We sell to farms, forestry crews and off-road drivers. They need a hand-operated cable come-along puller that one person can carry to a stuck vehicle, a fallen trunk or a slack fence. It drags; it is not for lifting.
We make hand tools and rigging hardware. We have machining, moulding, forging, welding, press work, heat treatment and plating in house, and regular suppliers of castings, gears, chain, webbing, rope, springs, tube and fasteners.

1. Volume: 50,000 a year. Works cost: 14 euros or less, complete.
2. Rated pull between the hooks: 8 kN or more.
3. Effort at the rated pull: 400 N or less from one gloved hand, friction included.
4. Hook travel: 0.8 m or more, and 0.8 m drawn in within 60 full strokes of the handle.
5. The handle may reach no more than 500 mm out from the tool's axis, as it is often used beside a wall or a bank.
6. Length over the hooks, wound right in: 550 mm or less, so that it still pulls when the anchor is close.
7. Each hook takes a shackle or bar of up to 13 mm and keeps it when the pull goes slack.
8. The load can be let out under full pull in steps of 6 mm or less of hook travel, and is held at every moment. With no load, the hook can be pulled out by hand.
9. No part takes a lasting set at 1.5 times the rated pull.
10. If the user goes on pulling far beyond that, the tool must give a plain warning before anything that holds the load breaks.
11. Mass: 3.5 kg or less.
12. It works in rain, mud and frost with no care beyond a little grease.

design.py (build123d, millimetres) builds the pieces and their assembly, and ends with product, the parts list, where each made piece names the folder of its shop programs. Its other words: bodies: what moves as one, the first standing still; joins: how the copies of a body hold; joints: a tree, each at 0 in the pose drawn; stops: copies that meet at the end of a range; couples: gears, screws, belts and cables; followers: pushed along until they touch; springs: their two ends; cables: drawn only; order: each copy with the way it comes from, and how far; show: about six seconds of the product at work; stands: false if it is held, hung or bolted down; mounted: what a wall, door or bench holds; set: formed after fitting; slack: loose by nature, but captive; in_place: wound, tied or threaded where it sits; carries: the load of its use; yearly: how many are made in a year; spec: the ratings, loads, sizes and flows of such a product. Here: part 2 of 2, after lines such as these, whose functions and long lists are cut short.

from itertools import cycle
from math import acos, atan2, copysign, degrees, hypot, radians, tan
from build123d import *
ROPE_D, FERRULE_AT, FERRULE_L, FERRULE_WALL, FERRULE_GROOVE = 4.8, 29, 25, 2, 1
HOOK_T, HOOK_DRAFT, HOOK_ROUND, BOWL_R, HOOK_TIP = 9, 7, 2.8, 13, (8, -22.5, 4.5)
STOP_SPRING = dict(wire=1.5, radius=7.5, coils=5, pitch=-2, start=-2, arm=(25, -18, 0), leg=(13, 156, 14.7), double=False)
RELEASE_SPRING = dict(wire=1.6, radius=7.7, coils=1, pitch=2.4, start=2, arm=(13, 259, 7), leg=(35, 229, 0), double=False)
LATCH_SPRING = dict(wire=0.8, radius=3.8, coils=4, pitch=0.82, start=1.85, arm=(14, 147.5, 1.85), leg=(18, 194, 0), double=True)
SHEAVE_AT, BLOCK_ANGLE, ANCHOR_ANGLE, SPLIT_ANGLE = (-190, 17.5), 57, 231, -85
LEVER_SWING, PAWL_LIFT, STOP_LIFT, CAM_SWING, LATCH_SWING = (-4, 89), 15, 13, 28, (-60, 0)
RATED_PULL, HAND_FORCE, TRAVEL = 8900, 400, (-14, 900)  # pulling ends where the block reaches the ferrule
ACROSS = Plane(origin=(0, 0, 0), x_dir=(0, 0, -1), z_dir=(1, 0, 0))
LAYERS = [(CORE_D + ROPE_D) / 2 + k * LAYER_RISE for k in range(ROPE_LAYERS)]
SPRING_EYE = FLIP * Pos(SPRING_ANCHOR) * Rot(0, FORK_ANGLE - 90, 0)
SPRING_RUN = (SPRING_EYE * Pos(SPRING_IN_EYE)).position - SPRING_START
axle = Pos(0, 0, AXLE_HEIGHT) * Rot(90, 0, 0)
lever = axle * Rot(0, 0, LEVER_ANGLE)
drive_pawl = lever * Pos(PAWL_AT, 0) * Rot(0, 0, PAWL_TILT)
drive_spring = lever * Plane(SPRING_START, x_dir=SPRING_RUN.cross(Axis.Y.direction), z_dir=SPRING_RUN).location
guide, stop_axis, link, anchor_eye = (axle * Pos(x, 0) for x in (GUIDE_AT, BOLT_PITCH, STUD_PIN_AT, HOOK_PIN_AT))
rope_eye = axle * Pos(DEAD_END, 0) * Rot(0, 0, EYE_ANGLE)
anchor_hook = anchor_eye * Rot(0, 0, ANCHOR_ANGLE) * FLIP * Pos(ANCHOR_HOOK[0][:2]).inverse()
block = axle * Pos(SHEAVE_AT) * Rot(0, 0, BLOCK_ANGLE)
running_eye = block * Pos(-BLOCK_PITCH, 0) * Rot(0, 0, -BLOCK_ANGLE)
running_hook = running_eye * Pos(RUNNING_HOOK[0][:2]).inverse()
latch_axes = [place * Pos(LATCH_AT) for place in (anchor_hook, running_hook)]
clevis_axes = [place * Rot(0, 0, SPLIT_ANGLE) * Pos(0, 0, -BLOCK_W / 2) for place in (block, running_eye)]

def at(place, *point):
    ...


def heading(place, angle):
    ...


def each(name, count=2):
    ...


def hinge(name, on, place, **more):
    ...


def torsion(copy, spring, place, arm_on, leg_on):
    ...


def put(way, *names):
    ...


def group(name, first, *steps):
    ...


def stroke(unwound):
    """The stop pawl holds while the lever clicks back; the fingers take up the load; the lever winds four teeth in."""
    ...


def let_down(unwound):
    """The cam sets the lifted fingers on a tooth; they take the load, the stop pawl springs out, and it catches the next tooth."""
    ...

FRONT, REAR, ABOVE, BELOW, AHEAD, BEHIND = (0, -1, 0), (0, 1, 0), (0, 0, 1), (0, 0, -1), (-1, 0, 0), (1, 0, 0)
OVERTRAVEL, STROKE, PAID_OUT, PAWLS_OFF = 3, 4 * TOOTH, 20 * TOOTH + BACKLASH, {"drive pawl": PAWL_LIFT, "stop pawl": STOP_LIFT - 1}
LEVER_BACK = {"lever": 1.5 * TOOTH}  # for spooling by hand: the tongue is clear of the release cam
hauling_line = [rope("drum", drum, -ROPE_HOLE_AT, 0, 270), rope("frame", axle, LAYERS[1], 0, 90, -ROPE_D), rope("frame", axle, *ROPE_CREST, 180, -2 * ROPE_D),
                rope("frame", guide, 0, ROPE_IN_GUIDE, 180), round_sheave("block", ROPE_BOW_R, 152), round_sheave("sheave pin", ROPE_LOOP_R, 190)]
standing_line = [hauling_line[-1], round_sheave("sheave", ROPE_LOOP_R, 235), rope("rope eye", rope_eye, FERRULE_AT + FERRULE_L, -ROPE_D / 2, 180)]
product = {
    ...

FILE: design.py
    "joints": [
        hinge("drum", "frame", axle, after=LEVER_BACK, holds_by=["Stop pawl-1", "Ratchet wheel-1"]),  # the rope ends its turning after 15 turns
        hinge("lever", "frame", axle, range=LEVER_SWING, holds_by="hand"),  # a taut rope meets the pawl sleeve up to 5 degrees before the roller is reached
        hinge("drive pawl", "lever", drive_pawl, range=[0, PAWL_LIFT], after=LEVER_BACK),
        hinge("stop pawl", "frame", stop_axis, range=[0, STOP_LIFT]),
        hinge("release cam", "stop pawl", stop_axis, range=[0, CAM_SWING], after=LEVER_BACK),
        hinge("swivel", "frame", link * ACROSS.location, holds_by="load"),
        hinge("anchor hook", "swivel", anchor_eye, slack=True),  # both hooks dangle on their pins until the pull lines them up
        hinge("anchor latch", "anchor hook", latch_axes[0], range=LATCH_SWING),
        hinge("rope eye", "frame", rope_eye, slack=True),
        {"name": "travel", "type": "slide", "on": "frame", "moves": "sheave pin", "at": at(block), "axis": AHEAD, "range": TRAVEL, "slack": True},
        hinge("sheave", "sheave pin", block),
        hinge("block", "sheave pin", block, range=[-175, 28], slack=True),  # it dangles on its pin; the range is as far as it swings when wound right in
        hinge("running hook", "block", running_eye, slack=True),
        hinge("running latch", "running hook", latch_axes[1], range=LATCH_SWING),
    ],

    "stops": [
        {"joint": "lever", "at": LEVER_SWING[0], "between": ["Pawl finger-1", "Stop pawl-1"]},
        {"joint": "lever", "at": LEVER_SWING[1], "between": ["Front lever bar-1", "Stop roller-1"]},
        {"joint": "drive pawl", "at": PAWL_LIFT, "between": ["Pawl finger-2", "Stop rivet-1"]},
        {"joint": "stop pawl", "at": STOP_LIFT, "between": ["Stop pawl-1", "Swivel stud-1"]},
        {"joint": "release cam", "at": 0, "between": ["Release cam-1", "Stop pawl-1"]},
        {"joint": "anchor latch", "at": 0, "between": ["Latch-1", "Anchor hook-1"]},
        {"joint": "running latch", "at": 0, "between": ["Latch-2", "Running hook-1"]},
    ],
    "couples": [{"follows": "travel", "drive": "drum", "ratio": radians(LAYERS[-1]) / 2, "cable": True}],
    "followers": [  # each pawl bears on both wheels
        {"joint": "drive pawl", "between": ["Pawl finger-1", "Ratchet wheel-1"], "toward": -1},
        {"joint": "stop pawl", "between": ["Stop pawl-1", "Ratchet wheel-1"], "toward": -1},
    ],
    "springs": [
        {"copy": "Drive spring-1", "from": ["drive pawl", at(drive_spring)], "to": ["lever", at(drive_spring, 0, 0, SPRING_RUN.length)]},
        torsion("Stop spring-1", STOP_SPRING, stop_axis, "stop pawl", "frame"),
        torsion("Release spring-1", RELEASE_SPRING, stop_axis, "release cam", "stop pawl"),
        torsion("Latch spring-1", LATCH_SPRING, latch_axes[0], "anchor hook", "anchor latch"),
        torsion("Latch spring-2", LATCH_SPRING, latch_axes[1], "running hook", "running latch"),
    ],
    "cables": [{"d": ROPE_D, "finish": "steel", "through": line} for line in (hauling_line, standing_line)],
    "order": [  # the rope's bight goes into the block with the sheave, and the guide goes on over the rope
        group("drum", "Ratchet wheel-2", put(FRONT, "Drum core-1"), put(FRONT, "Ratchet wheel-1"), {"put": ["Rope coil-1"], "in_place": "wound"}),
        group("pawl", "Pawl bridge-1", put(FRONT, "Pawl finger-1"), put(REAR, "Pawl finger-2"),
              put(FRONT, "Pawl rivet-1"), put(REAR, "Pawl rivet-2"), put(FRONT, "Pawl sleeve-1")),
        group("lever", "Rear lever bar-1", put(heading(lever * SPRING_EYE, 180), "Spring eye-1"), put(FRONT, "Stop rivet-1"), put(FRONT, "Front lever bar-1"),
              put(FRONT, *each("Lever rivet", 3)), put(heading(lever, 0), "Grip-1"), put(BEHIND, "@pawl"), put(REAR, "Pawl bolt-1"), put(FRONT, "Lock nut-5"),
              put(heading(lever, 90), "Drive spring-1"), put(heading(lever, 180), "@drum"), put(FRONT, "Frame spacer-2")),
        group("cam", "Release cam-1", put(FRONT, "Release spring-1")),
        group("stop", "Stop pawl-1", put(ABOVE, "@cam"), put(ABOVE, "Stop spring-1", "Pawl collar-3"),
              put(FRONT, "Frame spacer-3"), put(FRONT, "Pawl collar-1"), put(REAR, "Pawl collar-2")),
        *[group(f"hook {k}", name, put(heading(place, -90), f"Latch spring-{k}"), put(heading(place, -22), f"Latch-{k}"), put(FRONT, f"Latch rivet-{k}"))
          for k, name, place in ((1, "Anchor hook-1", anchor_hook), (2, "Running hook-1", running_hook))],
        group("block", "Cheek-2", put(FRONT, *each("Rope keeper")), put(FRONT, "Cheek-1"), put(FRONT, *each("Block rivet")), put(ABOVE, "Sheave-1"),
              put(AHEAD, "@hook 2"), put(REAR, *each("Clevis pin")), *[put(heading(place, 180), pin) for place, pin in zip(clevis_axes, each("Split pin"))]),
        group("tie", "Frame spacer-1", put(FRONT, "Stop roller-1")),
        group("eye", "Rope eye-1", put(heading(rope_eye, 0), "Ferrule-1"), put(FRONT, "Eye bush-1")),
        {"put": ["Frame-1"]}, {"put": ["Swivel stud-1"], "path": [(-30, 0, 0), (0, 0, 30)]},
        put(FRONT, "Link plate-1"), put(REAR, "Link plate-2"), put(REAR, "Stud pin-1"), put(BEHIND, "@hook 1"), put(REAR, "Hook pin-1"),
        put(ABOVE, "@lever"), {"put": ["@stop"], "path": [(4.2, 0, -4.2), (0, 0, -50)]}, put(BELOW, "@tie"), put(BELOW, "Guard-1"),
        put(REAR, *each("Frame bolt", 3)), put(FRONT, *each("Washer", 3)), put(FRONT, *each("Lock nut", 3)),
        put(ABOVE, "Guide spacer-1"), put(ABOVE, "Rope guide-1"), put(REAR, "Guide bolt-1"), put(FRONT, "Guide nut-1"),
        put(AHEAD, "@eye"), put(REAR, "Dead-end bolt-1"), put(FRONT, "Lock nut-4"), put(AHEAD, "@block"), put(FRONT, "Label-1"),
    ],
    "show": [
        {"move": LEVER_BACK, "seconds": 0.2},
        {"move": PAWLS_OFF, "seconds": 0.2},
        {"move": {**PAWLS_OFF, "drum": PAID_OUT - 2 * OVERTRAVEL, "block": -BLOCK_ANGLE, "running hook": 52, "sheave": 92, "rope eye": -18, "anchor hook": -35}, "seconds": 1.3},
        {"move": {"anchor latch": -45, "running latch": -45}, "seconds": 0.4},
        {"move": {"anchor latch": 0, "running latch": 0}, "seconds": 0.2},
        *stroke(PAID_OUT), *stroke(PAID_OUT - STROKE), *let_down(PAID_OUT - 2 * STROKE),
    ],
    "carries": [{"on": ["Running hook-1"], "newtons": RATED_PULL, "way": AHEAD}],
    "spec": {"grams": 3100, "loads": [
        {"on": "Running hook-1", "newtons": RATED_PULL, "way": AHEAD, "at": at(running_hook, -BOWL_R, 0)},
        {"joint": "drum", "newton_metres": RATED_PULL / 2 * LAYERS[-1] / 1000},
        {"joint": "lever", "newtons": HAND_FORCE},
    ]},
}
